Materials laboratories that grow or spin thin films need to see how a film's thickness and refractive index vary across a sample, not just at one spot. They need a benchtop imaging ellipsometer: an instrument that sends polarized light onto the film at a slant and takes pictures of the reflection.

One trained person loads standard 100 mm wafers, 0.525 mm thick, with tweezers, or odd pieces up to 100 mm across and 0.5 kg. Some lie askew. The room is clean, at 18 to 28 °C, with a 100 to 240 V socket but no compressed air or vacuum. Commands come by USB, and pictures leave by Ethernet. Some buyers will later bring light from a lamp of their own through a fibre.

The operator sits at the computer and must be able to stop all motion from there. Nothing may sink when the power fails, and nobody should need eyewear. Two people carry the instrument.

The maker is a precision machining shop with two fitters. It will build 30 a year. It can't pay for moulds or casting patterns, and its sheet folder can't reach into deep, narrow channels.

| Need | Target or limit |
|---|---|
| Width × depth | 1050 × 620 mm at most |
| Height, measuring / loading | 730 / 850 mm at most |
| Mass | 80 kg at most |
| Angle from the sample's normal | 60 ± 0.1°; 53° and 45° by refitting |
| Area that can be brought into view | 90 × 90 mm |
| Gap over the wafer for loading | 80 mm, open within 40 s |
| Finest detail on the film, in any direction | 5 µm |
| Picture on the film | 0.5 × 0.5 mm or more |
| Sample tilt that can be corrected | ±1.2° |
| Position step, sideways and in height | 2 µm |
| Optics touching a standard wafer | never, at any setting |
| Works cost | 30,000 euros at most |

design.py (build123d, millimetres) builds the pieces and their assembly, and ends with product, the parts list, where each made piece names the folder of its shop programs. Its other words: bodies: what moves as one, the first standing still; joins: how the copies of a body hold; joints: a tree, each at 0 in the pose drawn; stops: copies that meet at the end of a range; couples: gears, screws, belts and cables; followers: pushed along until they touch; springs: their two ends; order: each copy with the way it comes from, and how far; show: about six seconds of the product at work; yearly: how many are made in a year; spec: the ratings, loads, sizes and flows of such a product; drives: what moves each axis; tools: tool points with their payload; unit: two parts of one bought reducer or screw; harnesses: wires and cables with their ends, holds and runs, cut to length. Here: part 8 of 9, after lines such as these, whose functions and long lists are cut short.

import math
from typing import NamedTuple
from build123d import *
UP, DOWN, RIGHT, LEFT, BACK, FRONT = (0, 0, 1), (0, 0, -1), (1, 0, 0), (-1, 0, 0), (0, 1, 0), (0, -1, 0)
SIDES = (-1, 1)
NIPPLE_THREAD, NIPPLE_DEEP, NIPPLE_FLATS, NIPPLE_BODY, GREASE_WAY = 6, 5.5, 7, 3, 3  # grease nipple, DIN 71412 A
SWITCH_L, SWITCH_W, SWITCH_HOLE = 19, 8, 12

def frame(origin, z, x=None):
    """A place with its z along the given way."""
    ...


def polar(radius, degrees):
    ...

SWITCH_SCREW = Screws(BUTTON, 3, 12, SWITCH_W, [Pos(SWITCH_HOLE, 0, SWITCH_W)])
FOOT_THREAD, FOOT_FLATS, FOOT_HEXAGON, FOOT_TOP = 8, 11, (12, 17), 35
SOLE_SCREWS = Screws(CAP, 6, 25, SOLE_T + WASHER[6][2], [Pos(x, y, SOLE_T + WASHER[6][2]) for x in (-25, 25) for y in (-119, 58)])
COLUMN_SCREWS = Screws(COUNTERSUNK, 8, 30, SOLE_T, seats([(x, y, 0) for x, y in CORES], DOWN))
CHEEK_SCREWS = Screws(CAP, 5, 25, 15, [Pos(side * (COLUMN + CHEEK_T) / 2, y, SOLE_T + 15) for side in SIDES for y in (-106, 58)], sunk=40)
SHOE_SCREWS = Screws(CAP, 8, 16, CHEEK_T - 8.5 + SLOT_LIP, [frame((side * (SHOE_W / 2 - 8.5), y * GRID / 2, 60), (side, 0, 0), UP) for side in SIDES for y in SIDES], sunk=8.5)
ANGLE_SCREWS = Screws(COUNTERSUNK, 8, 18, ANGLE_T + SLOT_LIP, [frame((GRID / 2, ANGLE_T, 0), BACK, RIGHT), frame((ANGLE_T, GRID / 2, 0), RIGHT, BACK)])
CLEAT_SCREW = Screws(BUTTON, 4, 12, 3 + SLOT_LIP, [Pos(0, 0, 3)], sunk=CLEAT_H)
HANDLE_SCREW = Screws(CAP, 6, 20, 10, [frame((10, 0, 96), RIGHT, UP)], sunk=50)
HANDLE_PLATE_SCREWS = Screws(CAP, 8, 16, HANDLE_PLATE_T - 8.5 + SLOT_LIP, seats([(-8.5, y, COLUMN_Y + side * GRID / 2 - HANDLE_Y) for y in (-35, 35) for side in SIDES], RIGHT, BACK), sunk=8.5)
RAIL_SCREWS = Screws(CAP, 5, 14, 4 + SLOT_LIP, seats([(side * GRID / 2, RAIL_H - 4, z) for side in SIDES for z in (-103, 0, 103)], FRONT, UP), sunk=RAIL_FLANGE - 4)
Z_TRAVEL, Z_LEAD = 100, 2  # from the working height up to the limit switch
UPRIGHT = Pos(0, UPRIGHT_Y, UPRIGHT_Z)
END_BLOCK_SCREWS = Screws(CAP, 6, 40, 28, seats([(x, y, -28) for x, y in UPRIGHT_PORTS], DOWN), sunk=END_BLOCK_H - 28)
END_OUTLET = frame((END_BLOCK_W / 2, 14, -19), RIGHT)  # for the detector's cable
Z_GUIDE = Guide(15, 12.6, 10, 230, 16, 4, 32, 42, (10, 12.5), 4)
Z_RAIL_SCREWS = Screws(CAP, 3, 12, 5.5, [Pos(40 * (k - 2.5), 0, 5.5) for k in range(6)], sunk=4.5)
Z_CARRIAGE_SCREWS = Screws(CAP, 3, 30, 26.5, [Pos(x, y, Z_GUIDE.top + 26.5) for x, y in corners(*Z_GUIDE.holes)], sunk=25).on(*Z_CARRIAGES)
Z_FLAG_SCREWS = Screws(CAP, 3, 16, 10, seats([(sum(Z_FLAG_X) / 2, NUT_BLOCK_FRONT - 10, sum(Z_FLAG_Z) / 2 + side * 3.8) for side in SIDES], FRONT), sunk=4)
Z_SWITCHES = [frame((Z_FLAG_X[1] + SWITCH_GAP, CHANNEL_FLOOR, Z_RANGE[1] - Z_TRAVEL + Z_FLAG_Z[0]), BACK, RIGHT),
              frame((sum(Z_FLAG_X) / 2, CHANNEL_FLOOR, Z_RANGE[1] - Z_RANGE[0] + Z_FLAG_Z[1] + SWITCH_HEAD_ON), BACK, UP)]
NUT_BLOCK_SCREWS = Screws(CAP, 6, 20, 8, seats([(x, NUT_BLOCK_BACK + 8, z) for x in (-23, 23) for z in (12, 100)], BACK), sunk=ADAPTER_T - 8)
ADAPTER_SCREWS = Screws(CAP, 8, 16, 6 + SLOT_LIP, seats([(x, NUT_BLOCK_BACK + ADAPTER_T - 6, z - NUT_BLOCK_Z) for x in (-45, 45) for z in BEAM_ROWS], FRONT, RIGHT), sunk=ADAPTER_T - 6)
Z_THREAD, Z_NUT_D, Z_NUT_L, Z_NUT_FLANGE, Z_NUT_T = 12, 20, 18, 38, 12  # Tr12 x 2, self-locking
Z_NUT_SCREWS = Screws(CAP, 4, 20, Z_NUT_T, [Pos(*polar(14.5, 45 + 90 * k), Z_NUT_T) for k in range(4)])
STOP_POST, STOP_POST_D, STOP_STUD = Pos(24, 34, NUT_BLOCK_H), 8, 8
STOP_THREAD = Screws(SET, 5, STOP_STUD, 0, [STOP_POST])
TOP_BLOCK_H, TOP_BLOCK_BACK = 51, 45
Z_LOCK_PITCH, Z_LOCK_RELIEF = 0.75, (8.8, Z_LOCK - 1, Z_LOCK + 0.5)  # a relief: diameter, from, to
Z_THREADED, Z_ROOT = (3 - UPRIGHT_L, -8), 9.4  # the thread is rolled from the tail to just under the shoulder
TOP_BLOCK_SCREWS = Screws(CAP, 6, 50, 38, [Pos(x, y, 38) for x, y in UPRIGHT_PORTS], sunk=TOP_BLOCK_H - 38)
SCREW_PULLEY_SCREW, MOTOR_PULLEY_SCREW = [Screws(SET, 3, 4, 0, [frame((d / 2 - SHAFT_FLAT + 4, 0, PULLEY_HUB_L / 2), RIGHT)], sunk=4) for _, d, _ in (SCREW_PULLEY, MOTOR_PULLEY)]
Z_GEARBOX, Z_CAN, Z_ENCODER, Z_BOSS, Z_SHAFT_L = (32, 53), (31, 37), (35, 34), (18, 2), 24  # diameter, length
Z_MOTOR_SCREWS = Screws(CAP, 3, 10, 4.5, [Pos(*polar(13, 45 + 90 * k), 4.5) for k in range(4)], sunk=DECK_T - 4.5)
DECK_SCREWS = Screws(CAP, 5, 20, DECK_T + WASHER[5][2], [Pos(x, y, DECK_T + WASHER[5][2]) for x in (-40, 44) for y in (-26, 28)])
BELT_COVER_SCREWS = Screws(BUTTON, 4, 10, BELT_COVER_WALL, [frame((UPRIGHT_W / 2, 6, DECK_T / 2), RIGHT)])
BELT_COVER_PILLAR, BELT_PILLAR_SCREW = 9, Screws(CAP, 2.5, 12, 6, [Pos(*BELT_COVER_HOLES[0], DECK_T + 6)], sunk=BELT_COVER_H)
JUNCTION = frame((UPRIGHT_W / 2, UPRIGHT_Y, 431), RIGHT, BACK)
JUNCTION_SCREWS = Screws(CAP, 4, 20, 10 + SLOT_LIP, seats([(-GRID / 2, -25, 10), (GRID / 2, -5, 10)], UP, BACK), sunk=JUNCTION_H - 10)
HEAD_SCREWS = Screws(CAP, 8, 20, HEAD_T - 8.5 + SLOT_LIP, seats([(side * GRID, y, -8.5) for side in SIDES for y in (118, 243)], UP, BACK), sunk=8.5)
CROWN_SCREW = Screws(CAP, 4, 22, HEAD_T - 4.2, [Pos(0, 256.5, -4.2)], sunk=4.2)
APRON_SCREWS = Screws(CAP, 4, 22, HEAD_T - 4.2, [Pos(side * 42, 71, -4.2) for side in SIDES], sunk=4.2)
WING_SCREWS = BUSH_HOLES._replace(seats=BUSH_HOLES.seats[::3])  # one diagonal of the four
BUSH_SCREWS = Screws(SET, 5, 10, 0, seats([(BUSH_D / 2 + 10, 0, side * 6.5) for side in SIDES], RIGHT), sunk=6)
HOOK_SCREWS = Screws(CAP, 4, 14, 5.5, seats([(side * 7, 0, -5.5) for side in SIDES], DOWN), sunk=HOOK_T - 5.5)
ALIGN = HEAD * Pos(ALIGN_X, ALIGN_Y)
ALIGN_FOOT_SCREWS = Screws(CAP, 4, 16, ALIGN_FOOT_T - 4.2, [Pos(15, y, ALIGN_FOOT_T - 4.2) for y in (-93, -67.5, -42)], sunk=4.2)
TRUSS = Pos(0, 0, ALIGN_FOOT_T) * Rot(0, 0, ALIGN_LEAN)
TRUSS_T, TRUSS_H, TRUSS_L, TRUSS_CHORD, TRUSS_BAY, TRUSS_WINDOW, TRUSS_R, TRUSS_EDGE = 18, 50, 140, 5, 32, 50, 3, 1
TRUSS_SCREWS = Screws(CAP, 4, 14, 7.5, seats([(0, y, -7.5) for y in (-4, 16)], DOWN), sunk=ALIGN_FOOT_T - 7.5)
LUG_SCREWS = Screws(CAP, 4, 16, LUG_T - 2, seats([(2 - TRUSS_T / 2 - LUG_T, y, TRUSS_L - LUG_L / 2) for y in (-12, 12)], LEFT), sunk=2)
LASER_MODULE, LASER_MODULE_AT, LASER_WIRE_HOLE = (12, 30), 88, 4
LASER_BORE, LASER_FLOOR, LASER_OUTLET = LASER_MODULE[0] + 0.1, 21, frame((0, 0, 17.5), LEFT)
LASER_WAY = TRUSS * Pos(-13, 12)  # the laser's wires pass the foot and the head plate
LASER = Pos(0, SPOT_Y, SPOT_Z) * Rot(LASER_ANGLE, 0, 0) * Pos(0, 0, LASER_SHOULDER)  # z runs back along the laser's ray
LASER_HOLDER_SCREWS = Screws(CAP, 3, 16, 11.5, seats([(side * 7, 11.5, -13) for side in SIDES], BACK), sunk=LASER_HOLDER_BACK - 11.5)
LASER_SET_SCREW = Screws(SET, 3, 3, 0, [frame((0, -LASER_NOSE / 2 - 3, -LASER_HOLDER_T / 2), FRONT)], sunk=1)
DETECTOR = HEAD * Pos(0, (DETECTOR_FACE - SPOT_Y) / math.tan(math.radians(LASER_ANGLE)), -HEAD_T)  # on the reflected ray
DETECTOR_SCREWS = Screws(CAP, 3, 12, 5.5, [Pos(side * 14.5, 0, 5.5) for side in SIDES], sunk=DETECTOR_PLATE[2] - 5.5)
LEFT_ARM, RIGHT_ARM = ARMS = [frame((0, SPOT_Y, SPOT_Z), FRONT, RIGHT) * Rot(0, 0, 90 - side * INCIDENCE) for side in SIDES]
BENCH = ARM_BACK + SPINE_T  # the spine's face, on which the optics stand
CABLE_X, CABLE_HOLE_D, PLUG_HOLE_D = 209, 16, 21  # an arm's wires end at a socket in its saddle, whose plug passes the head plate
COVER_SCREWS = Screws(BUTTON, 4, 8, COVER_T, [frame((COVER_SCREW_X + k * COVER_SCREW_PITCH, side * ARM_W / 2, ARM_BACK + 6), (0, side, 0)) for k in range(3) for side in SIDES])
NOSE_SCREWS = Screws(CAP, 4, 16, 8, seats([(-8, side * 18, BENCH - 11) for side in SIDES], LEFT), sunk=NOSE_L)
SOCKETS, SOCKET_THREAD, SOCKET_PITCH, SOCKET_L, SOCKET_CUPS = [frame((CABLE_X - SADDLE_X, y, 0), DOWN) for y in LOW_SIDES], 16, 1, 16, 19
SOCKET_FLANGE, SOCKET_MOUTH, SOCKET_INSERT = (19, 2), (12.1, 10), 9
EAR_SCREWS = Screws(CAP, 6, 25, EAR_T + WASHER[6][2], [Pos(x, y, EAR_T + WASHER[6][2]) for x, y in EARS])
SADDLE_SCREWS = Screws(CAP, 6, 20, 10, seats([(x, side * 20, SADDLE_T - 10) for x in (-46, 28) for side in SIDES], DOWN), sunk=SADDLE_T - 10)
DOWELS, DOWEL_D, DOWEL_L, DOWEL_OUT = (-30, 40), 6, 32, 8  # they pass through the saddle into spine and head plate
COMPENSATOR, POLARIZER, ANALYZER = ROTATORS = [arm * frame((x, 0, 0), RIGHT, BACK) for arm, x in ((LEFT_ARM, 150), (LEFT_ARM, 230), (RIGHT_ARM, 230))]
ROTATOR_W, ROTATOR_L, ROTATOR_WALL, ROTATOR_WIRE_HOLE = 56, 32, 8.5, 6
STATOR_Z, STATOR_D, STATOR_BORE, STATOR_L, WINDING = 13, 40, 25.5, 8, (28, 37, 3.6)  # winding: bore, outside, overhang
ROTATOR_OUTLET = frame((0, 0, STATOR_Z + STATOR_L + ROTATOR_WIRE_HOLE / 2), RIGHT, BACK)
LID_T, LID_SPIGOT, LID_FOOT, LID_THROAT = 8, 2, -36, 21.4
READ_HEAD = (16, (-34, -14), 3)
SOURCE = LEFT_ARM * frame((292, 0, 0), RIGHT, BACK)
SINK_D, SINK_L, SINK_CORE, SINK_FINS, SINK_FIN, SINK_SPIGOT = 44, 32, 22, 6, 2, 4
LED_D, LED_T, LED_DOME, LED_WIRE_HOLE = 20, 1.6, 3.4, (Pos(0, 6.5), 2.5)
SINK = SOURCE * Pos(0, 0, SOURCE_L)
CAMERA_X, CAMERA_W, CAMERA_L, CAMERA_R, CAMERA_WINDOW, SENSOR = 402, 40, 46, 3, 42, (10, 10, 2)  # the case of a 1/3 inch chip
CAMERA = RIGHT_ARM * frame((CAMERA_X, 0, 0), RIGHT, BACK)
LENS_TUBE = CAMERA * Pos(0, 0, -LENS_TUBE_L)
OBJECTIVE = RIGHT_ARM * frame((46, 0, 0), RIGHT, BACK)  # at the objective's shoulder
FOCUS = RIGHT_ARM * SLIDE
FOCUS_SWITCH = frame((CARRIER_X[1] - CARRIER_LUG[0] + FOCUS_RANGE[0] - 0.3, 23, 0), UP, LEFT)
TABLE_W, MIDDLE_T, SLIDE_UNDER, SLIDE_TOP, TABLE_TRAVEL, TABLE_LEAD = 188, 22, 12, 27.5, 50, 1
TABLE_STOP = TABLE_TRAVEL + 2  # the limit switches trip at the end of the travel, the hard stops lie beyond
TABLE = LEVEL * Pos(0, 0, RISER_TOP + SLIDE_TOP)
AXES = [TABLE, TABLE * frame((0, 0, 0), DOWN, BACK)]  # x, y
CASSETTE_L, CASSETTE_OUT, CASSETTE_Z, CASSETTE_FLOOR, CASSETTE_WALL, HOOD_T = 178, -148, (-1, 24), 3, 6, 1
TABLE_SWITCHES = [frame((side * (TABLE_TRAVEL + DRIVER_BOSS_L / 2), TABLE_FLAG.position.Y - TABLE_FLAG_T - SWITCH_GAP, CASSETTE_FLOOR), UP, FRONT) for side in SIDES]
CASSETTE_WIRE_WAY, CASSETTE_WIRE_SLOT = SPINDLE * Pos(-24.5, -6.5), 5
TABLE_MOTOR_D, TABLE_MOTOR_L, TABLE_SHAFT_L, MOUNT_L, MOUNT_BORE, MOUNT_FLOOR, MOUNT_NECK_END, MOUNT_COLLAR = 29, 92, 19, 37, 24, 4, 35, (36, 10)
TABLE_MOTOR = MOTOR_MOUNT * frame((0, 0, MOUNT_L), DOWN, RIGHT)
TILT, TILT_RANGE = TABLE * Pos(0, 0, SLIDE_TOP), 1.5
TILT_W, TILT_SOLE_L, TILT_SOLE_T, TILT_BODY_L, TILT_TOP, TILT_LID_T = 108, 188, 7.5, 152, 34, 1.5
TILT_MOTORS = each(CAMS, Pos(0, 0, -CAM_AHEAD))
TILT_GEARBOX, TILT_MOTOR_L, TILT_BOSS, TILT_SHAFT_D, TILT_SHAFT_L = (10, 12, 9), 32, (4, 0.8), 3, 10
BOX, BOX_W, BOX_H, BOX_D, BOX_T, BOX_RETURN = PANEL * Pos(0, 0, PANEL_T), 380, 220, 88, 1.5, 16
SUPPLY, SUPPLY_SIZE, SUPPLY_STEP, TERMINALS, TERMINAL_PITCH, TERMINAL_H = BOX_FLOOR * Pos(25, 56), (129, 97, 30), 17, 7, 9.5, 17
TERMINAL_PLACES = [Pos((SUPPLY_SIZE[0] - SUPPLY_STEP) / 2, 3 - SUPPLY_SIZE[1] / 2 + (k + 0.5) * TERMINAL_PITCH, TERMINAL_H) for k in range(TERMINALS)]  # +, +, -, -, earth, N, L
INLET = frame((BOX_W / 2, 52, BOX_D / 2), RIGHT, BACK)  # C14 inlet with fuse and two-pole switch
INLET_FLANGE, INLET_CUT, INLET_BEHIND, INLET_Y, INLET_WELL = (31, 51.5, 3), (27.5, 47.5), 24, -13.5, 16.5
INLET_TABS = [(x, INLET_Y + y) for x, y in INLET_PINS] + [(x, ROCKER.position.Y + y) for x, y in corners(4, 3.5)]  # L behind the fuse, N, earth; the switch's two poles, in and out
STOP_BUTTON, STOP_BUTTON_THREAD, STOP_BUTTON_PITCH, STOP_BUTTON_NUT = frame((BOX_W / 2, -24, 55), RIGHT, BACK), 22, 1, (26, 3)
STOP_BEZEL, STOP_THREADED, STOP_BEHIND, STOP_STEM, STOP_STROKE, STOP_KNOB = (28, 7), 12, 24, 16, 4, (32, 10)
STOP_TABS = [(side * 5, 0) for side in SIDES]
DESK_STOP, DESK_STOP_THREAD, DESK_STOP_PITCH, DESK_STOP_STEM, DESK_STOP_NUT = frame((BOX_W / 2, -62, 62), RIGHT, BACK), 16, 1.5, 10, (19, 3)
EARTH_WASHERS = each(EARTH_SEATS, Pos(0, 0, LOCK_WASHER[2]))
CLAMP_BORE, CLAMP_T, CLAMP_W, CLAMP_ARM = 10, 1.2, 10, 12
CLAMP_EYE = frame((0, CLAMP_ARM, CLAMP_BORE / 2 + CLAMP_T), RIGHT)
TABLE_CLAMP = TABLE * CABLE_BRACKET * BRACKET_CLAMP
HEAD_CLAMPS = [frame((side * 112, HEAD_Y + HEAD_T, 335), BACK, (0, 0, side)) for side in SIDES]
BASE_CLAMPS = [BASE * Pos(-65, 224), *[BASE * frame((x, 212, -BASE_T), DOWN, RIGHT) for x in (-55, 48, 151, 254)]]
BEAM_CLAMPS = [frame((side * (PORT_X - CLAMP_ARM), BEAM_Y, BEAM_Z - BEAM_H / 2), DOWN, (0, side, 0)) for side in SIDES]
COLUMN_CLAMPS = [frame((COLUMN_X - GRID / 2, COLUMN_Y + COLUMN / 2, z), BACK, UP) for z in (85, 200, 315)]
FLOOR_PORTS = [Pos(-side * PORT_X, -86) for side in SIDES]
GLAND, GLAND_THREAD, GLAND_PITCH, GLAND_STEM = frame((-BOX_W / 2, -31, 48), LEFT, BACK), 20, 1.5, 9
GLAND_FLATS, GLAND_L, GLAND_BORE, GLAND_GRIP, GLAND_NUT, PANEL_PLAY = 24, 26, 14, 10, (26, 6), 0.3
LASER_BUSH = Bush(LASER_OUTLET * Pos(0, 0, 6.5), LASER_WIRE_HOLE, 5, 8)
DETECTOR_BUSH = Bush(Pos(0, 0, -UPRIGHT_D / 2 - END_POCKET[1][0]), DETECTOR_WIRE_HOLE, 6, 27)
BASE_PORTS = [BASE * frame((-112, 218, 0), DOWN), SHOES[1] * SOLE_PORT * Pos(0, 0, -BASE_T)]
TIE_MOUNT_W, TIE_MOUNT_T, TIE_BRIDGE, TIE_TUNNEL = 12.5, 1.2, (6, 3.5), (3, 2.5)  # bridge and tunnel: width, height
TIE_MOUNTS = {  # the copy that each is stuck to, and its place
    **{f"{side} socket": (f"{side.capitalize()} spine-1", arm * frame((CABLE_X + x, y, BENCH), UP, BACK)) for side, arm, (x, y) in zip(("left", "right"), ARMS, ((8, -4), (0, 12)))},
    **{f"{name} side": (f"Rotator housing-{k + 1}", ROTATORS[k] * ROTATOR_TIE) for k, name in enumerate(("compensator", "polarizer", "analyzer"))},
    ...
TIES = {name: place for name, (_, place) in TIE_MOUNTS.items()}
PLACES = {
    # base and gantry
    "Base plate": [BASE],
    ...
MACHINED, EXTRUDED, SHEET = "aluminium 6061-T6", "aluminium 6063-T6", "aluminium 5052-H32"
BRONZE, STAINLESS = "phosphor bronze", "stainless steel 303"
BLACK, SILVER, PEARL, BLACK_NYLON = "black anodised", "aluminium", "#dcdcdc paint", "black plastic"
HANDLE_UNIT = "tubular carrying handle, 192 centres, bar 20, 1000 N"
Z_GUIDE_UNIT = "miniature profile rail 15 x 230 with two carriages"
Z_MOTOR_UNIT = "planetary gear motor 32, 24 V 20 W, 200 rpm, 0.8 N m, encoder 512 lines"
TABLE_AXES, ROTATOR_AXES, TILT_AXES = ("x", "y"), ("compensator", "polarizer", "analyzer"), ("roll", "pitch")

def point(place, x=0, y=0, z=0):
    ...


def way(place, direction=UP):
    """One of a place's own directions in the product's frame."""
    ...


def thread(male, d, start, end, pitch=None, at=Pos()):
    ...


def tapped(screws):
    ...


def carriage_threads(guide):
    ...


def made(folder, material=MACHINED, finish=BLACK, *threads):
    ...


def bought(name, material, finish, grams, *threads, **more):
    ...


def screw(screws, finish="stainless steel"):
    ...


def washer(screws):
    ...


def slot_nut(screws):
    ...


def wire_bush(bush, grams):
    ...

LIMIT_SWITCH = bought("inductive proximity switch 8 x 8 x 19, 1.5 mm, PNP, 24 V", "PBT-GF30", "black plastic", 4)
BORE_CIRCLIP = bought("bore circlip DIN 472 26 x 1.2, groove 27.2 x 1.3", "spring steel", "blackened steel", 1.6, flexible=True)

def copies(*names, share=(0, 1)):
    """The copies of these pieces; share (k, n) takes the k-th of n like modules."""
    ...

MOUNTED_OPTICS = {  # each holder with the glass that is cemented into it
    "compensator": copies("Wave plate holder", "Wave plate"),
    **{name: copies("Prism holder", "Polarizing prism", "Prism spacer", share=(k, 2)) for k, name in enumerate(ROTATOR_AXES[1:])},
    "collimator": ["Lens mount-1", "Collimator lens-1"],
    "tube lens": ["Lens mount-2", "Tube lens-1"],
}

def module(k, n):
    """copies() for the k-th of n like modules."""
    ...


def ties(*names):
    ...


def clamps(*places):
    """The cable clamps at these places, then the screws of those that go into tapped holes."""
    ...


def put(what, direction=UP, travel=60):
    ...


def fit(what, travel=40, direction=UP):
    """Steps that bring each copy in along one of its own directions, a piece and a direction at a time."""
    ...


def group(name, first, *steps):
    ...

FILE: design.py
def arm_steps():
    rings, steps = copies("Optic ring"), []
    for (name, (holder, *glass)), place in zip(MOUNTED_OPTICS.items(), [*ROTATORS, SOURCE, LENS_TUBE]):
        if glass[1:]:
            steps += group(f"{name} prism", glass[:1], *[put([piece], way(place, DOWN), 20) for piece in reversed(glass[1:])])
        steps += group(f"mounted {name}", [holder], put([f"@{name} prism"] if glass[1:] else glass, way(place, DOWN), 20))
    for k, (name, rotator) in enumerate(zip(ROTATOR_AXES, ROTATORS)):
        own = module(k, 3)
        bearings, ahead, behind = own("Rotator bearing outer", "Rotator bearing inner"), way(rotator, DOWN), way(rotator)
        steps += group(name, own("Rotator housing"), fit(own("Housing circlip", "Rotator stator")), put(bearings[::2], ahead), put(own("Hollow shaft"), ahead), fit(own("Rotator rotor", "Rotator lid", "Rotator lid screw", "Wave spring")),
                       put(bearings[1::2], behind), fit(own("Shaft circlip", "Encoder head", "Encoder head screw", "Encoder disc", "Encoder disc screw")),
                       put([f"@mounted {name}"], ahead), put([rings[k]], ahead), fit(own("Optic set screw")))
    steps += group("source", ["Source tube-1"], put(["@mounted collimator"], way(SOURCE, DOWN)), fit(["Spot stop-1"], 20, DOWN),
                   fit([rings[3], "Field aperture-1", "Diffuser-1", "Band filter-1"]), fit([rings[5]]), fit(["Tube holder-1"], 70, DOWN), fit(["Holder clamp screw-1"]),
                   group("heat sink", ["Heat sink-1"], fit(["Lamp wire bush-1"], 40, DOWN)),
                   group("lamp", ["Source LED-1"], put(["@heat sink"], way(SOURCE)), fit(copies("LED screw"))), put(["@lamp"], way(SOURCE)))
    steps += group("camera", ["Lens tube-1"], put(["@mounted tube lens"], way(CAMERA, DOWN)), fit([rings[4]]), put(copies("Camera", "Camera sensor"), way(CAMERA)),
                   fit(["Tube holder-2"], 90, DOWN), put(["Camera bracket-1"], BACK), fit(["Holder clamp screw-2", *copies("Camera screw")]))
    steps += group("focus drive", ["Focus bracket-1"], put(copies("Focus motor", "Focus spindle"), way(OBJECTIVE)), fit(copies("Focus motor screw", "Focus spring")))
    steps += group("focus carrier", ["Focus carrier-1"], fit(["Focus nut-1"], 20, DOWN))
    inside = [fit(ties("left socket", "lamp")) + put(["@compensator"], FRONT) + put(["@polarizer"], FRONT) + put(["@source"], FRONT) + fit(copies("Rotator foot screw")[:4]),
              fit(copies("Focus rail", "Focus rail screw", "Focus home switch", "Focus switch screw", "Focus stop pin")) + fit(["Focus carriage-1"], 40, LEFT) + put(["@focus carrier"], FRONT) + fit(copies("Carrier screw"), 70)
              + put(["@focus drive"], way(OBJECTIVE)) + fit(copies("Focus bracket screw") + ties("right socket")) + put(["@analyzer"], FRONT) + put(["@camera"], FRONT)
              + fit(copies("Rotator foot screw")[4:] + copies("Camera foot screw")) + fit(["Objective tube-1"], 30, DOWN) + fit(["Carrier clamp screw-1"]) + fit(copies("Nose seal", "Camera seal"), 60, DOWN)]
    outside = [put(["Fibre guide-1"], way(SOURCE)) + fit(copies("Fibre guide screw"), 24), put(copies("Objective", "Objective doublet", "Objective rear lens"), way(OBJECTIVE, DOWN), 20)]
    mounts = [ties("compensator side", "polarizer side", "source holder"), ties("analyzer side", "camera holder", "focus top")]
    for k, (side, arm) in enumerate(zip(("Left", "Right"), ARMS)):
        own = module(k, 2)
        steps += group(f"{side} arm", [f"{side} spine-1"], inside[k], fit(own("Holder foot screw")), fit(mounts[k]),
                       group(f"{side} saddle", own("Saddle"), fit(own("Arm socket"))), put([f"@{side} saddle"], BACK), put(own("Arm dowel"), BACK), fit(own("Saddle screw")),
                       put([f"{side} nose-1"], way(arm, LEFT), 80), put([f"{side} end plate-1"], way(arm, RIGHT)), fit(own("Nose screw", "End plate screw")), outside[k],
                       put(own("Arm cover"), FRONT, 130), fit(own("Arm cover screw")))
        steps += put([f"@{side} arm"], FRONT, 30) + fit(own("Ear washer", "Ear screw"), 30)
    return steps


def box_steps():
    return (group("box", ["Box tray-1"], fit(copies("Clinch nut") + ties("box wall"), 10), fit(copies("Snap bushing"), 15, DOWN), put(copies("Standoff"), FRONT), fit(copies("Earth stud"), 20), put(["Rear panel-1"], FRONT), put(copies("Mains inlet", "Mains rocker"), LEFT),
                  put(copies("Stop switch", "Stop knob"), LEFT), fit(copies("Cable gland", "Gland nut", "Stop switch nut", "Desk stop socket", "Desk stop nut")),
                  *[fit([f"Earth {name}-{n}" for name in ("lock washer", "washer", "nut")], BOX_D) for n in (1, 2, 3)], fit(copies("Power supply", "Supply screw", "Inlet screw", "Motor board"), BOX_D),
                  [{"put": ["Control board-1"], "path": [way(BOX, (BOX_RETURN + 2, 0, 0)), way(BOX, (0, 0, BOX_D))]}], fit(copies("Board screw"), BOX_D))
            + put(["@box"], BACK) + fit(copies("Panel screw"), BOX_D + 20) + fit([*ties("bond 1", "bond 2"), "Earth lock washer-4", "Earth washer-4", "Earth screw-1"]))


def pieces_from(first, last):
    names = list(PLACES)
    return copies(*names[names.index(first):names.index(last) + 1])


ROTORS = {
    "z screw": copies("Height lead screw", "Height lock nut", "Height bearing inner", "Height spacer", "Tail bearing inner", "Large pulley", "Large pulley screw"),
    "z motor": copies("Height motor shaft", "Small pulley", "Small pulley screw"),
    **{name: [*MOUNTED_OPTICS[name], f"Optic ring-{k + 1}", *copies("Hollow shaft", "Optic set screw", "Rotator bearing inner", "Shaft circlip", "Rotator rotor", "Encoder disc", "Encoder disc screw", share=(k, 3))]
       for k, name in enumerate(ROTATOR_AXES)},
    "focus": copies("Objective", "Objective doublet", "Objective rear lens", "Objective tube", "Focus carrier", "Carrier screw", "Carrier clamp screw", "Focus carriage", "Focus nut"),
    "focus screw": ["Focus spindle-1"],
    **{f"{name} screw": copies("Table lead screw", "Table collar", "Table bearing inner", "Table bearing shim", "Table tail inner", "Table lock nut", "Coupling", "Coupling screw", "Table motor shaft", share=(k, 2)) for k, name in enumerate(TABLE_AXES)},
    **{f"{name} rollers {n + 1}": [f"Roller retainer-{2 * k + n + 1}"] for k, name in enumerate(TABLE_AXES) for n in range(2)},
    **{f"{name} cam": copies("Tilt motor shaft", "Eccentric", "Eccentric screw", "Cam stop pin", share=(k, 2)) for k, name in enumerate(TILT_AXES)},
    "cardan ring": copies("Cardan ring", "Pivot pin", "Pivot washer", "Pivot wave washer"),
    "platen": [*copies("Platen", "Cam pad", "Chuck block", "Chuck block screw", "Chuck", "Chuck screw", "Wafer", "Spring pin"), "Anchor pin-3", *copies("Pivot block", "Pivot screw", share=(1, 2))],
}
TAKEN = {copy for body in ROTORS.values() for copy in body}
TIE_HOSTS = {mount: host for mount, (host, _) in zip(copies("Tie mount"), TIE_MOUNTS.values())}
TOP_SLIDE, BOTTOM_SLIDE = [copies("Slide plate", "Outer vee rail", "Outer rail screw", "Preload screw", "Table driver", "Driver screw", "Table nut", "Backlash spring", "Backlash nut", "Key pin",
                                  "Table flag", "Table flag screw", share=(k, 2)) for k in range(2)]


def with_ties(body):
    return body + [mount for mount, host in TIE_HOSTS.items() if host in body]


def hinge(name, on, place, **more):
    return {"name": name, "type": "hinge", "on": on, "moves": name, "at": point(place), "axis": way(place), **more}


def slide(name, on, moves, place, direction, travel, **more):
    return {"name": name, "type": "slide", "on": on, "moves": moves, "at": point(place), "axis": way(place, direction), "range": list(travel), **more}


TABLE_RANGE = (-TABLE_STOP, TABLE_STOP)
TABLE_CHAIN = (("middle", "table"), ("frame", "middle"))  # what each table axis stands on, and what it moves


# ---- Wiring. Each unit's leads are listed from its pin 1 on, as net, wire and amps
FINE, POWER = "AWG28 PTFE", "AWG26 PTFE"
SCREEN = ("GND", f"{FINE} grey", 0.03)  # in a cable, an encoder's 0 V is the drain of a screen round its other cores, which keeps the motor leads' edges out; it has its own pin in every plug
CORE_COLOURS = ("white brown green yellow grey pink blue red black violet grey-pink red-blue "
                "white-green brown-green white-yellow yellow-brown white-grey grey-brown").split()  # DIN 47100


def power_leads(name, poles, amps):
    colours = ("red", "black") if len(poles) == 2 else ("red", "yellow", "blue", "black")
    return [(f"{name}_{pole}", f"{POWER if amps > 0.6 else FINE} {colour}", amps) for pole, colour in zip(poles, colours)]


def encoder_leads(name, tracks="AB"):
    return [("+3V3", f"{FINE} orange", 0.03), SCREEN, *[(f"{name}_{track}", f"{FINE} {colour}", 0.002) for track, colour in zip(tracks, ("white", "green", "violet"))]]


def switch_leads(net):
    return [("+24V_AUX", f"{FINE} brown", 0.01), ("GND", f"{FINE} blue", 0.01), (net, f"{FINE} black", 0.001)]


LEADS = {
    **{f"{name} stator": power_leads(name[:3].upper(), "UVW", 0.4) for name in ROTATOR_AXES},
    **{f"{name} encoder": encoder_leads(name[:3].upper(), "ABI") for name in ROTATOR_AXES},
    **{f"{name} motor": power_leads(name.upper(), ("M1", "M2"), amps) + encoder_leads(name.upper()) for name, amps in (("x", 0.4), ("y", 0.4), ("z", 1.2), ("roll", 0.2), ("pitch", 0.2))},
    **{f"{name} {end}": switch_leads(f"{name}_{end}".upper()) for name in "xyz" for end in ("low", "high")},
    "focus motor": power_leads("FOCUS", ("A1", "A2", "B1", "B2"), 0.5),
    "focus home": switch_leads("FOCUS_HOME"),
    "camera": [("+24V_AUX", f"{FINE} brown", 0.1), ("GND", f"{FINE} blue", 0.1), ("TRIGGER", f"{FINE} yellow", 0.005)],
    "LED": power_leads("LED", "AK", 0.7),
    "laser": [("+5V", f"{FINE} red", 0.04), ("LASER_K", f"{FINE} black", 0.04)],
    "detector": [(f"PSD_{pin}", f"{FINE} {colour}", 0.001) for pin, colour in zip(("X1", "X2", "Y1", "Y2", "BIAS"), CORE_COLOURS)],
    "link": [(net, f"{POWER} {colour}", amps) for net, colour, amps in (("+24V_AUX", "brown", 0.1), ("GND", "blue", 0.1), ("+5V", "red", 0.04), ("COMMAND", "white", 0.002), ("REPLY", "green", 0.002))],
}
PLUGS = {  # what a plug carries, from its pin 1 on
    "left arm": ["compensator stator", "polarizer stator", "LED", "compensator encoder", "polarizer encoder"],
    "right arm": ["focus motor", "analyzer stator", "analyzer encoder", "focus home", "camera"],
    "z switches": ["z low", "z high"],
    "left head": ["left arm", "laser", "z motor"],
    "right head": ["right arm", "z switches"],
    **{f"{name} drive": [f"{name} motor", f"{name} low", f"{name} high"] for name in TABLE_AXES},
    "tilt drive": ["roll motor", "pitch motor"],
    "table": ["x drive", "y drive"],
    "tilt": ["tilt drive"],
}
HYBRID = ", hybrid: each encoder in a screen of its own, motor cores outside it"
OWN_CABLES = {  # kind and diameter of the cable that a unit comes with; the others have single leads
    **dict.fromkeys([*[f"{name} {end}" for name in "xyz" for end in ("low", "high")], "focus home", "camera"], ("3x0.08 cable", 2.4)),
    **{f"{name} encoder": ("5x0.05 screened cable", 2.4) for name in ROTATOR_AXES},
    **{f"{name} motor": (f"6x0.08 screened cable{HYBRID}", 3.3) for name in TABLE_AXES},
}
BOX_CABLES = {  # those from the electronics box, which all flex with an axis
    **dict.fromkeys(("left arm", "right arm"), (f"18x0.08 screened robot cable{HYBRID}", 5.5)),
    **dict.fromkeys(("x drive", "y drive", "tilt drive"), (f"12x0.08 screened robot cable{HYBRID}", 4.8)),
    "z motor": (f"6x0.14 screened robot cable{HYBRID}", 4.5),
    "z switches": ("6x0.08 robot cable", 3.8),
    "laser": ("2x0.08 robot cable", 3),
    "detector": ("5x0.05 screened robot cable", 3),
}
DRIVE_PLUG = "Micro-Fit 2x6"
MOTOR_PLUGS, CONTROL_PLUGS = ["24 V", "link", "left head", "right head", "table", "tilt"], ["link", "detector", "USB"]  # each board's J1, J2, ...


def leads(name):
    return LEADS.get(name) or [lead for unit in PLUGS[name] for lead in leads(unit)]


def nets(name):
    return [net for net, *_ in leads(name)]


def conductors(plug, units=None, jackets=OWN_CABLES):
    """From a plug's pins, in turn, to the ends that it serves: one cable to each that has a jacket, single wires to the others."""
    wires, cables, taken = [], [], 0
    for unit in units or PLUGS[plug]:
        numbered = list(enumerate(leads(unit), 1))
        if unit in jackets:
            kind, d = jackets[unit]
            colours = [wire.split()[-1] for _, wire, _ in leads(unit)] if unit in OWN_CABLES else CORE_COLOURS
            colours = ["screen" if lead == SCREEN else colour for lead, colour in zip(leads(unit), colours)]
            cables.append({"kind": kind, "d": d, "from": plug, "to": unit, "cores": [[net, str(taken + n), str(n), colours[n - 1], amps] for n, (net, _, amps) in numbered]})
        else:
            wires += [[net, f"{plug}.{taken + n}", f"{unit}.{n}", wire, amps] for n, (net, wire, amps) in numbered]
        taken += len(numbered)
    return {"wires": wires, "cables": cables}


def end(copy, place, by="lead", **more):
    """Wires leave along the place's z, in a row along its x."""
    return {"on": copy, "by": by, "at": point(place), "out": way(place), "row": way(place, RIGHT), **({"pitch": 0.9} if by == "lead" else {}), **more}


def board_plug(name, board="Motor board-1", **more):
    socket = f"J{(MOTOR_PLUGS if board == 'Motor board-1' else CONTROL_PLUGS).index(name) + 1}"
    return {"board": board, "ref": socket, "keyed": f"a marker sleeve, {socket}", **more}


def hold(place, **more):
    return {**more, "at": point(place), "along": way(place, RIGHT)}


def tied(**radii):
    """Holds on tie mounts, each with its bundle's radius."""
    return {name: hold(TIES[name] * Pos(0, 0, TIE_BRIDGE[1] + r), tie=ties(name)[0]) for key, r in radii.items() for name in [key.replace("_", " ")]}


def clamped(place):
    return hold(place * Pos(CLAMP_EYE.position), by=clamps(place)[0])


def led(place, *points):
    """Points of a way, given in a place's own coordinates."""
    return [point(place, *at) for at in points]


def covered(cover, *via):
    return {"via": list(via), "cover": cover}


def pigtail(unit, ends, runs, beside, place, main, after, by=None, **more):
    """Leads that leave through a hole end in a pair of plugs, whose housings go on after threading. Gives their harness, and adds the mate to the main one."""
    name, by = unit[0].upper() + unit[1:], by or f"PicoBlade {len(leads(unit))}"
    main["ends"][unit] = end(beside, place * Rot(180, 0, 0), by, mates=f"{name}.plug", fitted_in_place=True)
    plug = end(beside, place, by, mates=f"{main['name']}.{unit}", fitted_in_place=True)
    return {"name": name, "after": after, "ends": {**ends, "plug": plug}, "runs": runs, **conductors("plug", PLUGS.get(unit, [unit])), **more}


SWITCH_LEAD = frame((SWITCH_L, 0, SWITCH_W / 2), RIGHT, BACK)
SWITCH_SIDE_LEAD = frame((SWITCH_L - 3.5, SWITCH_W / 2, SWITCH_W / 2), BACK, UP)


def arm_harness(k, rotators, ends, holds, runs):
    """From the socket to the rotators and to what else the arm has; a loop lets the socket be soldered on before the saddle shuts."""
    side, socket = ("left", "right")[k], PLACES["Arm socket"][k] * frame((0, 0, -SOCKET_CUPS), DOWN, RIGHT)
    plug, cups = f"{side} arm", [polar(4, 30 * n) for n in range(12)] + [polar(2, 60 * n) for n in range(6)]
    ends[plug] = end(f"Arm socket-{k + 1}", socket, "solder", pins={str(n + 1): point(socket, *cups[n]) for n in range(len(leads(plug)))})
    loop = [(0, 28, -2), (-3, 22, 9), (-10, 5, 10), (-15, -18, 6), (-3, -33, 5), (9, -20, 6)] if k == 0 else [(0, -28, -2), (4, -30, 12), (12, -22, 24), (0, -18, 26), (-8, -12, 14), (0, -2, 7)]
    runs.append([plug, (128, 125)[k], *led(ARMS[k] * Pos(CABLE_X, 0, BENCH), *loop), f"{side} socket"])
    harnesses = [{"name": plug.capitalize(), "after": ties("source holder", "focus top")[k], "ends": ends, "holds": holds, "runs": runs, **conductors(plug)}]
    for n in rotators:
        name, rotator = ROTATOR_AXES[n], ROTATORS[n]
        tie, stator, encoder = [f"{name} {word}" for word in ("side", "stator", "encoder")]
        ends[encoder] = end(f"Encoder head-{n + 1}", rotator * frame((READ_HEAD[0] / 2, -28, ROTATOR_L + LID_T + READ_HEAD[2] / 2), RIGHT, BACK))
        if n:
            pair = frame((33, -14, 24), BACK, UP)
            runs += [[f"{side} socket", (58, 48)[k], tie, 21, stator], [tie, 54, *led(rotator, (32, -30, 41)), encoder]]
        else:
            pair = frame((33, -12, 10), UP, BACK)
            runs += [[f"{side} socket", 85, tie, 24, stator], [f"{side} socket", 75, *led(rotator, (30, -28, 54)), encoder]]
        winding = end(f"Rotator stator-{n + 1}", rotator * ROTATOR_OUTLET * Pos(0, -0.8, WINDING[1] / 2))
        harnesses.append(pigtail(stator, {stator: winding}, [[stator, 22 if n else 29, "plug"]], f"Rotator housing-{n + 1}", rotator * pair, harnesses[0], winding["on"]))
    return harnesses


def arm_harnesses():
    """The LED's leads are soldered on before it meets its heat sink; their plug lets the lamp be unscrewed."""
    lamp, focus_top = SINK * LED_WIRE_HOLE[0], TIES["focus top"]
    left = arm_harness(0, (0, 1), {}, tied(left_socket=2.5, compensator_side=0.9, polarizer_side=1.5, source_holder=1.2, lamp=1.2),
                       [covered("sleeve", "polarizer side", 115, "source holder", 36, "lamp"), ["lamp", 27, "LED"]])
    return [
        *left, pigtail("LED", {"LED": end("Source LED-1", lamp * Pos(0, 0, -SINK_SPIGOT - LED_T), "solder", pitch=1)},
                       [["LED", 122, *led(lamp, (0, 0, SINK_L + 6), (6, -10, SINK_L + 13), (23, -40, SINK_L + 10)), "plug"]], "Left spine-1",
                       TIES["lamp"] * frame((28, 0, 6), RIGHT, BACK), left[0], "Source LED-1"),
        *arm_harness(1, (2,), {"focus motor": end("Focus motor-1", focus_top * frame((21, 0, 0), UP, BACK)), "focus home": end("Focus home switch-1", FOCUS * FOCUS_SWITCH * SWITCH_LEAD),
                               "camera": end("Camera-1", CAMERA * frame((CAMERA_W / 2, -10, 15), RIGHT, BACK))},
                     tied(right_socket=2.8, analyzer_side=1.5, camera_holder=1.2, focus_top=1.2),
                     [["analyzer side", 115, "camera holder", 85, point(CAMERA, 30, -13, 5), "camera"], ["right socket", 55, *led(focus_top, (31, 9, -8), (26, 4, 9)), "focus motor"],
                      ["right socket", 80, *led(focus_top, (33, 11, -8), (26, 8, 13)), "focus top", 85, *led(focus_top, (-40, 4, 8), (-57, 2, -8)), "focus home"]]),
    ]


def head_harnesses():
    """Each side's three cables hang in one loop from the head plate to the beam's underside, long enough for the whole lift. Each arm's cable ends in a free loop, which reaches its socket at all three angles."""
    truss, motor = ALIGN * TRUSS, PLACES["Height motor"][0]
    left, right = [{
        "name": f"{name.capitalize()} head", "after": "Ear screw-8", **conductors(f"{name} head", jackets=BOX_CABLES),
        "ends": {f"{name} head": board_plug(f"{name} head", fitted_in_place=True),
                 f"{name} arm": end(f"Arm socket-{k + 1}", PLACES["Arm socket"][k] * Pos(0, 0, SOCKET_FLANGE[1]), "push-pull 18", keyed="neither reaches the other socket")},
        "holds": {"head": clamped(HEAD_CLAMPS[k]), "beam": clamped(BEAM_CLAMPS[k])},
        "runs": [covered("braid", "head", 210, [side * 132, 82, 282], [side * 152, 110, 266], [side * 152, 150, 305], "beam"), ["head", 58, f"{name} plate"],
                 ["head", 220, [side * 128, 92, 374], [side * 170, 124, 362], [side * 192, 128, 315], f"{name} arm"]]} for k, (name, side) in enumerate(zip(("left", "right"), SIDES))]
    left["ends"]["z motor"] = end("Height motor-1", motor * frame((Z_ENCODER[0] / 2 - 4, 0, -Z_CAN[1] - Z_ENCODER[1]), DOWN, BACK))
    left["holds"] |= tied(left_plate=2.3, upright_1=2.3, upright_2=2.3)
    left["runs"] += [["beam", 148, *led(BOX * FLOOR_PORTS[0], (0, 0, 10), (-18, 8, 56)), "left head"],
                     ["left plate", 73, "upright 2", 43.4, "upright 1", 35.4, "z motor"], ["head", 76, "laser"]]
    chords = {f"chord {n}": hold(truss * frame((-TRUSS_T / 2 - 1.3, (TRUSS_CHORD - TRUSS_H) / 2, TRUSS_L / 2 + bay * TRUSS_BAY), LEFT, UP), tie="Truss-1") for n, bay in ((1, -1), (2, 1))}
    laser = pigtail("laser", {"laser": end("Laser module-1", PLACES["Laser module"][0] * Pos(0, 0, LASER_MODULE[1]) * Rot(0, 0, 90))},
                    [covered("sleeve", "plug", 112, *led(ALIGN * LASER_WAY, (0, 0, -28), (0, 0, 3)), "chord 1", 67, "chord 2", 135, [-38, -90, 335], *led(LASER * LASER_OUTLET, (0, 0, 20), (0, 0, 6)), "laser")],
                    "Head plate-1", Pos(-18, 0) * frame(point(ALIGN * LASER_WAY, z=-37), RIGHT, UP), left, "Alignment foot screw-1", holds=chords)
    right["ends"]["amplifier"] = board_plug("detector", "Control board-1", fitted_in_place=True)
    right["holds"] |= tied(right_plate=3.2, upright_3=1.5, end_block=1.5, box_wall=1.5) | {"fork": hold(BOX * FLOOR_PORTS[1] * frame((0, 0, 22), RIGHT, UP))}
    right["runs"] += [
        ["beam", 45, "fork"], ["fork", 135, *led(BOX * FLOOR_PORTS[1], (-6, 8, 62), (20, 30, 72)), "right head"], ["fork", 125, *led(BOX * FLOOR_PORTS[1], (-12, 25, 70)), "box wall", 95, "amplifier"],
        ["right plate", 70, [68, 100, 368], "z switches"], ["right plate", 70, "upright 3", 90, [80, 122, 306], point(UPRIGHT * END_OUTLET), "end block", 28, "detector"]]
    right["cables"] += conductors("amplifier", ["detector"], BOX_CABLES)["cables"]
    detector = pigtail("detector", {"detector": end("Position detector-1", PLACES["Position detector"][0] * frame((0, 0, 0), DOWN, RIGHT))},
                       [covered("sleeve", "detector", 80, point(DETECTOR, z=-22), point(UPRIGHT, -18, 5, -19), "plug")],
                       "End block-1", UPRIGHT * frame((-4, *tuple(END_OUTLET.position)[1:]), LEFT, BACK), right, "Position detector-1")
    switches = pigtail("z switches", {name: end(f"Height limit switch-{k + 1}", UPRIGHT * Z_SWITCHES[k] * SWITCH_SIDE_LEAD) for k, name in enumerate(("z high", "z low"))},
                       [[name, slack, *led(UPRIGHT, *bend), f"channel {n}", length, *led(JUNCTION, (0, 0, -14), (0, 0, -2)), "plug"]
                        for name, n, slack, bend, length in (("z high", 1, 70, [(36, -17, 78), (36, -8, 66)], 66), ("z low", 2, 60, [(35, -16, 228)], 104))],
                       "Upright-1", JUNCTION * frame((0, -26, 7), BACK, RIGHT), right, ties("channel 1")[0], "JST SM 6", holds=tied(channel_1=1.2, channel_2=1.2))
    return [switches, laser, detector, left, right]


def table_harness(k, trunk, pair, holds, runs):
    """The cables of an axis's motor and two switches meet in one plug on the middle plate's side."""
    name, axis = TABLE_AXES[k], AXES[k]
    motor, (_, lane, level) = axis * TABLE_MOTOR, CASSETTE_WIRE_WAY.position
    far, near = (f"{name} low", f"{name} high")[::-SIDES[k]]
    ends = {switch: end(f"Table limit switch-{2 * k + n + 1}", axis * TABLE_SWITCHES[n] * SWITCH_SIDE_LEAD) for n, switch in enumerate((far, near))}
    ends[f"{name} motor"] = end(f"Table motor-{k + 1}", motor * frame((TABLE_MOTOR_D / 2, 0, 10 - TABLE_MOTOR_L), RIGHT, BACK))
    holds["can"] = hold(motor * Rot(0, 0, 50) * frame((TABLE_MOTOR_D / 2 + 1.8, 0, -26), RIGHT, UP), tie=f"Table motor-{k + 1}")
    holds["wall"] = hold(axis * Pos(CASSETTE_L / 2 - 8, lane, level))
    runs += [["can", 78, f"{name} motor"], [near, 13.1, "wall"], [far, 61, f"{name} floor", 89, *led(axis, (58, lane - 2, 13), (69, lane - 2, 13)), "wall"]]
    return pigtail(f"{name} drive", ends, runs, "Middle plate-1", TABLE * pair, trunk, ties("middle back")[0], DRIVE_PLUG, holds=holds)


def tilt_harness(trunk):
    """Both motors' leads end in one plug, which lies in the housing."""
    ends = {f"{name} motor": end(f"Tilt motor-{k + 1}", TILT * TILT_MOTORS[k] * frame((0, 0, -TILT_MOTOR_L), DOWN, RIGHT)) for k, name in enumerate(TILT_AXES)}
    runs = [["roll motor", 90, *led(TILT, (-22, -30, 14), (-12, -8, 11)), "plug"], ["pitch motor", 92, *led(TILT, (44, -18, 14), (14, 8, 11)), "plug"]]
    return pigtail("tilt drive", ends, runs, "Tilt sole-1", TILT * frame((0, 38, TILT_SOLE_T + 5.5), FRONT, RIGHT), trunk, trunk["after"], DRIVE_PLUG)


def stage_harnesses():
    """One cable for each drive: down behind the right column, under the base, and in a loop to the middle plate. The tilt unit's loops on to the top slide."""
    plugs = ("table", "tilt")
    holds = tied(middle_2=2.4, middle_3=2.4, middle_back=4.6, tilt_sole=2.4) | {"bracket": clamped(TABLE_CLAMP), "fork": hold(BOX * GLAND * frame((0, 0, -22), RIGHT, UP))}
    holds["gland"] = hold(BOX * GLAND * frame((0, 0, GLAND_L - CLAMP_W / 2), RIGHT, UP), by="Cable gland-1")
    holds |= {f"{name} {k + 1}": clamped(place) for name, places in (("base", BASE_CLAMPS), ("column", COLUMN_CLAMPS)) for k, place in enumerate(places)}
    runs = [["fork", 80, "table"], ["fork", 115, "tilt"],
            ["fork", 42, "gland", 150, "column 3", 116, "column 2", 116, "column 1", 148, *led(BASE_PORTS[1], (0, 0, 27), (0, 0, 0), (-20, -8, -16)),
             "base 5", 104, "base 4", 104, "base 3", 104, "base 2", 145, *led(Pos(BASE_PORTS[0].position), (18, -10, -28), (0, 0, -8), (18, 10, 13)), "base 1"],
            covered("braid", "base 1", 275, [50, 235, 52], [65, 175, 95], "bracket"),
            ["bracket", 121, [58, 76, 113], [94, 82, 107], "middle 3", 81, "middle 2", 32.2, "x drive"], ["bracket", 55, "middle back", 73, "y drive"],
            ["middle back", 205, [-30, 95, 125], [0, 120, 145], "tilt sole", 40.1, "tilt drive"]]
    trunk = {"name": "Stage", "after": "@pitch cam", "ends": {plug: board_plug(plug, fitted_in_place=True) for plug in plugs}, "holds": holds, "runs": runs,
             "cables": [cable for plug in plugs for cable in conductors(plug, jackets=BOX_CABLES)["cables"]]}
    return [
        table_harness(0, trunk, frame((TABLE_W / 2 + 6, -40, -4), FRONT, UP), tied(x_floor=1.2, middle_1=2.8),
                      [["plug", 32.2, "middle 1", 74, "can"], ["middle 1", 90, *led(AXES[0], (102, -108, -8), (102, -140, -4)), "wall"]]),
        table_harness(1, trunk, frame((-80, TABLE_W / 2 + 6, 1), LEFT, UP), tied(y_floor=1.2),
                      [["plug", 65, "can"], ["plug", 88, *led(AXES[1], (104, -106, -8), (104, -138, -5)), "wall"]]),
        tilt_harness(trunk), trunk,
    ]

def box_harnesses():
    """Live passes the inlet's fuse; live and neutral both pass the switch. Earth goes to the stud first. The 24 V for all drives pass both stop buttons; those for the logic do not."""
    fused, neutral, earth, live_in, live_out, neutral_in, neutral_out = [end("Mains inlet-1", BOX * INLET * frame((x, y, -INLET_BEHIND), DOWN, BACK), "spade 4.8") for x, y in INLET_TABS]
    plus, auxiliary, minus, _, supply_earth, supply_neutral, supply_live = [end("Power supply-1", BOX * SUPPLY * place * frame((0, 0, 0), RIGHT, UP), "fork M3.5") for place in TERMINAL_PLACES]
    first, second, bond, base = [end(copy, place * frame((0, 0, 0), out, UP), "ring M4")
                                 for copy, place, out in zip(("Earth stud-1", "Earth stud-1", "Earth stud-2", "Earth screw-1"), EARTH_WASHERS, (FRONT, LEFT, LEFT, RIGHT))]
    desk = end("Desk stop socket-1", BOX * DESK_STOP * frame((0, 0, -DESK_STOP_STEM), DOWN, BACK), "solder", pitch=4)
    stop_out, stop_in = [end("Stop switch-1", BOX * STOP_BUTTON * frame((x, y, -STOP_BEHIND), DOWN, BACK), "spade 4.8") for x, y in STOP_TABS]
    mains = [("Live link", "L_FUSED", fused, live_in, 38, "brown"), ("Neutral link", "N_IN", neutral, neutral_in, 38, "blue"), ("Live", "L", live_out, supply_live, 90, "brown"),
             ("Neutral", "N", neutral_out, supply_neutral, 85, "blue"), ("Earth", "PE", earth, first, 65, "green-yellow"), ("Supply earth", "PE", second, supply_earth, 65, "green-yellow")]
    return [
        *[{"name": name, "after": "Board screw-1", "ends": {"from": start, "to": stop}, "runs": [["from", length, "to"]], "wires": [[net, "from.1", "to.1", f"0.75 mm2 {colour}", 1.3]]}
          for name, net, start, stop, length, colour in mains],
        {"name": "Stop", "after": "Board screw-1", "ends": {"plus": plus, "stop": stop_in}, "runs": [["plus", 85, "stop"]], "wires": [["+24V_SUPPLY", "plus.1", "stop.1", "AWG18 red", 4.5]]},
        {"name": "24 V", "after": "Board screw-1", "ends": {"stop": stop_out, "desk": desk, "auxiliary": auxiliary, "minus": minus, "board": board_plug("24 V")},
         "holds": {"fork": hold(BOX * frame((106, -4, 40), UP, FRONT))},
         "runs": [["stop", 65, "desk"], ["desk", 105, "fork"], ["auxiliary", 44, "fork"], ["minus", 53, "fork"], ["fork", 23, "board"]],
         "wires": [["+24V_STOP", "stop.1", "desk.1", "AWG18 red", 4.5], ["+24V_IN", "desk.2", "board.1", "AWG18 red", 4.5], ["GND", "minus.1", "board.2", "AWG18 black", 4.5],
                   ["+24V_SUPPLY", "auxiliary.1", "board.3", "AWG18 orange", 0.4], ["+24V_LOWER", "desk.3", "board.4", "AWG18 yellow", 0.01]]},
        {"name": "Base earth", "after": "Earth screw-1", "ends": {"box": bond, "base": base}, "holds": tied(bond_1=1.5, bond_2=1.5),
         "runs": [["box", 165, [240, 238, 305], [305, 234, 300], "bond 1", 141, "bond 2", 92, "base"]], "wires": [["PE", "box.1", "base.1", "1.5 mm2 green-yellow", 1.3]]},
        {"name": "Link", "after": "Board screw-1", "ends": {"control": board_plug("link", "Control board-1"), "link": board_plug("link")}, "runs": [["control", 90, "link"]], **conductors("control", ["link"])},
    ]


product = {
    "name": "Imaging ellipsometer",
    "yearly": 30,
    "pieces": {
        # base and gantry
        "Base plate": made("base_plate"),
        "Foot": bought("swivel levelling foot M8 x 18, steel base 32, 200 kg", "stainless steel 304", "chrome", 55, thread(True, FOOT_THREAD, FOOT_HEXAGON[1], FOOT_TOP)),
        "Foot nut": {"bought": "ISO4035 M8"},
        "Shoe sole": made("shoe_sole"),
        "Left cheek": made("left_cheek"),
        "Right cheek": made("right_cheek"),
        "Sole screw": screw(SOLE_SCREWS),
        "Sole washer": washer(SOLE_SCREWS),
        "Cheek screw": screw(CHEEK_SCREWS),
        "Shoe screw": screw(SHOE_SCREWS),
        "Shoe slot nut": slot_nut(SHOE_SCREWS),
        "Column": made("column", EXTRUDED, SILVER),
        "Column screw": screw(COLUMN_SCREWS),
        "Column cap": bought("profile end cap 80 x 80, slot 8", "PA6-GF30", "black plastic", 34),
        "Beam": made("beam", EXTRUDED, SILVER),
        "Angle bracket": made("angle_bracket", EXTRUDED, SILVER),
        "Angle screw": screw(ANGLE_SCREWS),
        "Beam slot nut": slot_nut(ANGLE_SCREWS),
        "Column slot nut": slot_nut(ANGLE_SCREWS),
        "Cable cleat": bought("cable cleat 38 x 30 for slot 8", "PA6", "light grey plastic", 9),
        "Tie block": bought("cable tie block 22 x 22 for slot 8", "PA6", "light grey plastic", 4),
        "Cleat screw": screw(CLEAT_SCREW),
        "Cleat slot nut": slot_nut(CLEAT_SCREW),
        "Handle plate": made("handle_plate"),
        "Handle plate screw": screw(HANDLE_PLATE_SCREWS),
        "Handle end": bought(HANDLE_UNIT, "PA6-GF30", "black plastic", 45),
        "Handle bar": bought(HANDLE_UNIT, EXTRUDED, SILVER, 49),
        "Handle screw": screw(HANDLE_SCREW),
        "Handle slot nut": slot_nut(HANDLE_PLATE_SCREWS),
        "Round rail": bought("supported round rail 20 h6, hardened, 52 x 32, 308 long", "hardened shaft steel", "ground steel", 1190),
        "Rail screw": screw(RAIL_SCREWS),
        "Rail slot nut": slot_nut(RAIL_SCREWS),
        # height unit
        "Adapter plate": made("adapter_plate", MACHINED, SILVER),
        "Adapter screw": screw(ADAPTER_SCREWS),
        "Adapter slot nut": slot_nut(ADAPTER_SCREWS),
        "Nut block": made("nut_block", MACHINED, SILVER),
        "Nut block screw": screw(NUT_BLOCK_SCREWS),
        "Height nut": made("height_nut", BRONZE, "bronze", thread(False, Z_THREAD, Z_NUT_T, -Z_NUT_L, Z_LEAD)),
        "Height nut screw": screw(Z_NUT_SCREWS),
        "Grease nipple": bought("grease nipple M6, DIN 71412 A, straight", "zinc steel", "zinc steel", 3.1, thread(True, NIPPLE_THREAD, -NIPPLE_DEEP, 0)),
        "Stop post": bought("hexagon spacer M5 x 25 with stud, steel", "mild steel", "zinc steel", 11, thread(True, STOP_THREAD.d, 0, -STOP_STUD)),
        "Height flag": made("height_flag", "mild steel S235", "zinc steel"),
        "Height flag screw": screw(Z_FLAG_SCREWS),
        "Height carriage": bought(Z_GUIDE_UNIT, "bearing steel", "ground steel", 59, *carriage_threads(Z_GUIDE)),
        "Height carriage screw": screw(Z_CARRIAGE_SCREWS),
        "Upright": made("upright", EXTRUDED, SILVER),
        "Height rail": bought(Z_GUIDE_UNIT, "bearing steel", "ground steel", 244),
        "Height rail screw": screw(Z_RAIL_SCREWS),
        "Height limit switch": LIMIT_SWITCH,
        "Height switch screw": screw(SWITCH_SCREW),
        "End block": made("end_block"),
        "End block screw": screw(END_BLOCK_SCREWS),
        "Tail bearing outer": {"bought": "BEARING 688"},
        "Tail bearing inner": {"bought": "BEARING 688"},
        "Bearing block": made("bearing_block"),
        "Bearing block screw": screw(TOP_BLOCK_SCREWS),
        "Height bearing outer": {"bought": "BEARING 6000"},
        "Height bearing inner": {"bought": "BEARING 6000"},
        "Height spacer": made("height_spacer", STAINLESS, "stainless steel"),
        "Height sleeve": made("height_sleeve", STAINLESS, "stainless steel"),
        "Height circlip": BORE_CIRCLIP,
        "Height lead screw": made("height_lead_screw", "stainless steel 304", "stainless steel", thread(True, Z_THREAD, *Z_THREADED, Z_LEAD), thread(True, 10, Z_LOCK_RELIEF[2], TOP_BLOCK_H, Z_LOCK_PITCH)),
        "Height lock nut": {"bought": "ISO4035 M10x0.75"},
        "Motor plate": made("motor_plate"),
        "Motor plate screw": screw(DECK_SCREWS),
        "Motor plate washer": washer(DECK_SCREWS),
        "Height gearbox": bought(Z_MOTOR_UNIT, "steel", "chrome", 230, *tapped(Z_MOTOR_SCREWS)),
        "Height motor": bought(Z_MOTOR_UNIT, "steel", "black paint", 190),
        "Height motor shaft": bought(Z_MOTOR_UNIT, "steel", "steel", 8),
        "Height motor screw": screw(Z_MOTOR_SCREWS),
        "Large pulley": bought("timing pulley HTD 3M, 40 teeth, 9 mm belt, bore 8", "aluminium 6061", "aluminium", 40, *tapped(SCREW_PULLEY_SCREW)),
        "Large pulley screw": screw(SCREW_PULLEY_SCREW),
        "Small pulley": bought("timing pulley HTD 3M, 20 teeth, 9 mm belt, bore 6", "aluminium 6061", "aluminium", 10.6, *tapped(MOTOR_PULLEY_SCREW)),
        "Small pulley screw": screw(MOTOR_PULLEY_SCREW),
        "Belt": bought("timing belt round-tooth 3 mm, 9 wide, endless, 267 long, 89 teeth", "rubber", "black rubber", 5.2, flexible=True),
        "Belt cover": made("belt_cover", "PA12", BLACK_NYLON),
        "Belt cover screw": screw(BELT_COVER_SCREWS),
        "Belt pillar screw": screw(BELT_PILLAR_SCREW),
        "Junction box": made("junction_box"),
        "Junction screw": screw(JUNCTION_SCREWS),
        "Junction slot nut": slot_nut(JUNCTION_SCREWS),
        # head plate and alignment unit
        "Head plate": made("head_plate"),
        "Head screw": screw(HEAD_SCREWS),
        "Head slot nut": slot_nut(HEAD_SCREWS),
        "Crown screw": screw(CROWN_SCREW),
        "Apron screw": screw(APRON_SCREWS),
        "Bush block": made("bush_block"),
        "Ball bush": bought("open ball bush for a supported 20 shaft, 32 x 42, with wipers", "bearing steel", "ground steel", 69.6),
        "Bush set screw": screw(BUSH_SCREWS),
        "Bush shim": made("bush_shim", "stainless steel 304", "blackened steel"),
        "Wing screw": screw(WING_SCREWS),
        "Cable hook": made("cable_hook"),
        "Hook screw": screw(HOOK_SCREWS),
        "Alignment foot": made("alignment_foot"),
        "Alignment foot screw": screw(ALIGN_FOOT_SCREWS),
        "Truss": made("truss", MACHINED, "aluminium"),
        "Truss screw": screw(TRUSS_SCREWS),
        "Laser arm": made("laser_arm"),
        "Laser arm screw": screw(LUG_SCREWS),
        "Laser holder": made("laser_holder"),
        "Laser holder screw": screw(LASER_HOLDER_SCREWS),
        "Laser barrel": made("laser_barrel"),
        "Laser wire bush": wire_bush(LASER_BUSH, 0.1),
        "Laser set screw": screw(LASER_SET_SCREW),
        "Laser module": bought("laser diode module 12 x 30, 650 nm, 0.39 mW, 5 V 0.2 W", "brass", "brass", 14),
        "Detector mount": made("detector_mount"),
        "Detector wire bush": wire_bush(DETECTOR_BUSH, 0.3),
        "Detector screw": screw(DETECTOR_SCREWS, "blackened steel"),
        "Position detector": bought("two-axis position detector 10 x 10 in a 16 x 16 case, 5 V", "ceramic", "black plastic", 2),
        # arms
        "Saddle": made("saddle"),
        "Saddle screw": screw(SADDLE_SCREWS),
        "Arm socket": bought("push-pull panel socket, 18 poles, 3 A, M16 x 1, solder cups", "brass", "chrome", 16, thread(True, SOCKET_THREAD, -SOCKET_L, 0, SOCKET_PITCH)),
        "Arm dowel": {"bought": f"ISO2338 {DOWEL_D}x{DOWEL_L}"},
        "Ear screw": screw(EAR_SCREWS),
        "Ear washer": washer(EAR_SCREWS),
        "Left spine": made("left_spine"),
        "Right spine": made("right_spine"),
        "Arm cover": made("arm_cover", EXTRUDED, PEARL),
        "Arm cover screw": screw(COVER_SCREWS),
        "Left nose": made("left_nose"),
        "Right nose": made("right_nose"),
        "Nose screw": screw(NOSE_SCREWS, "blackened steel"),
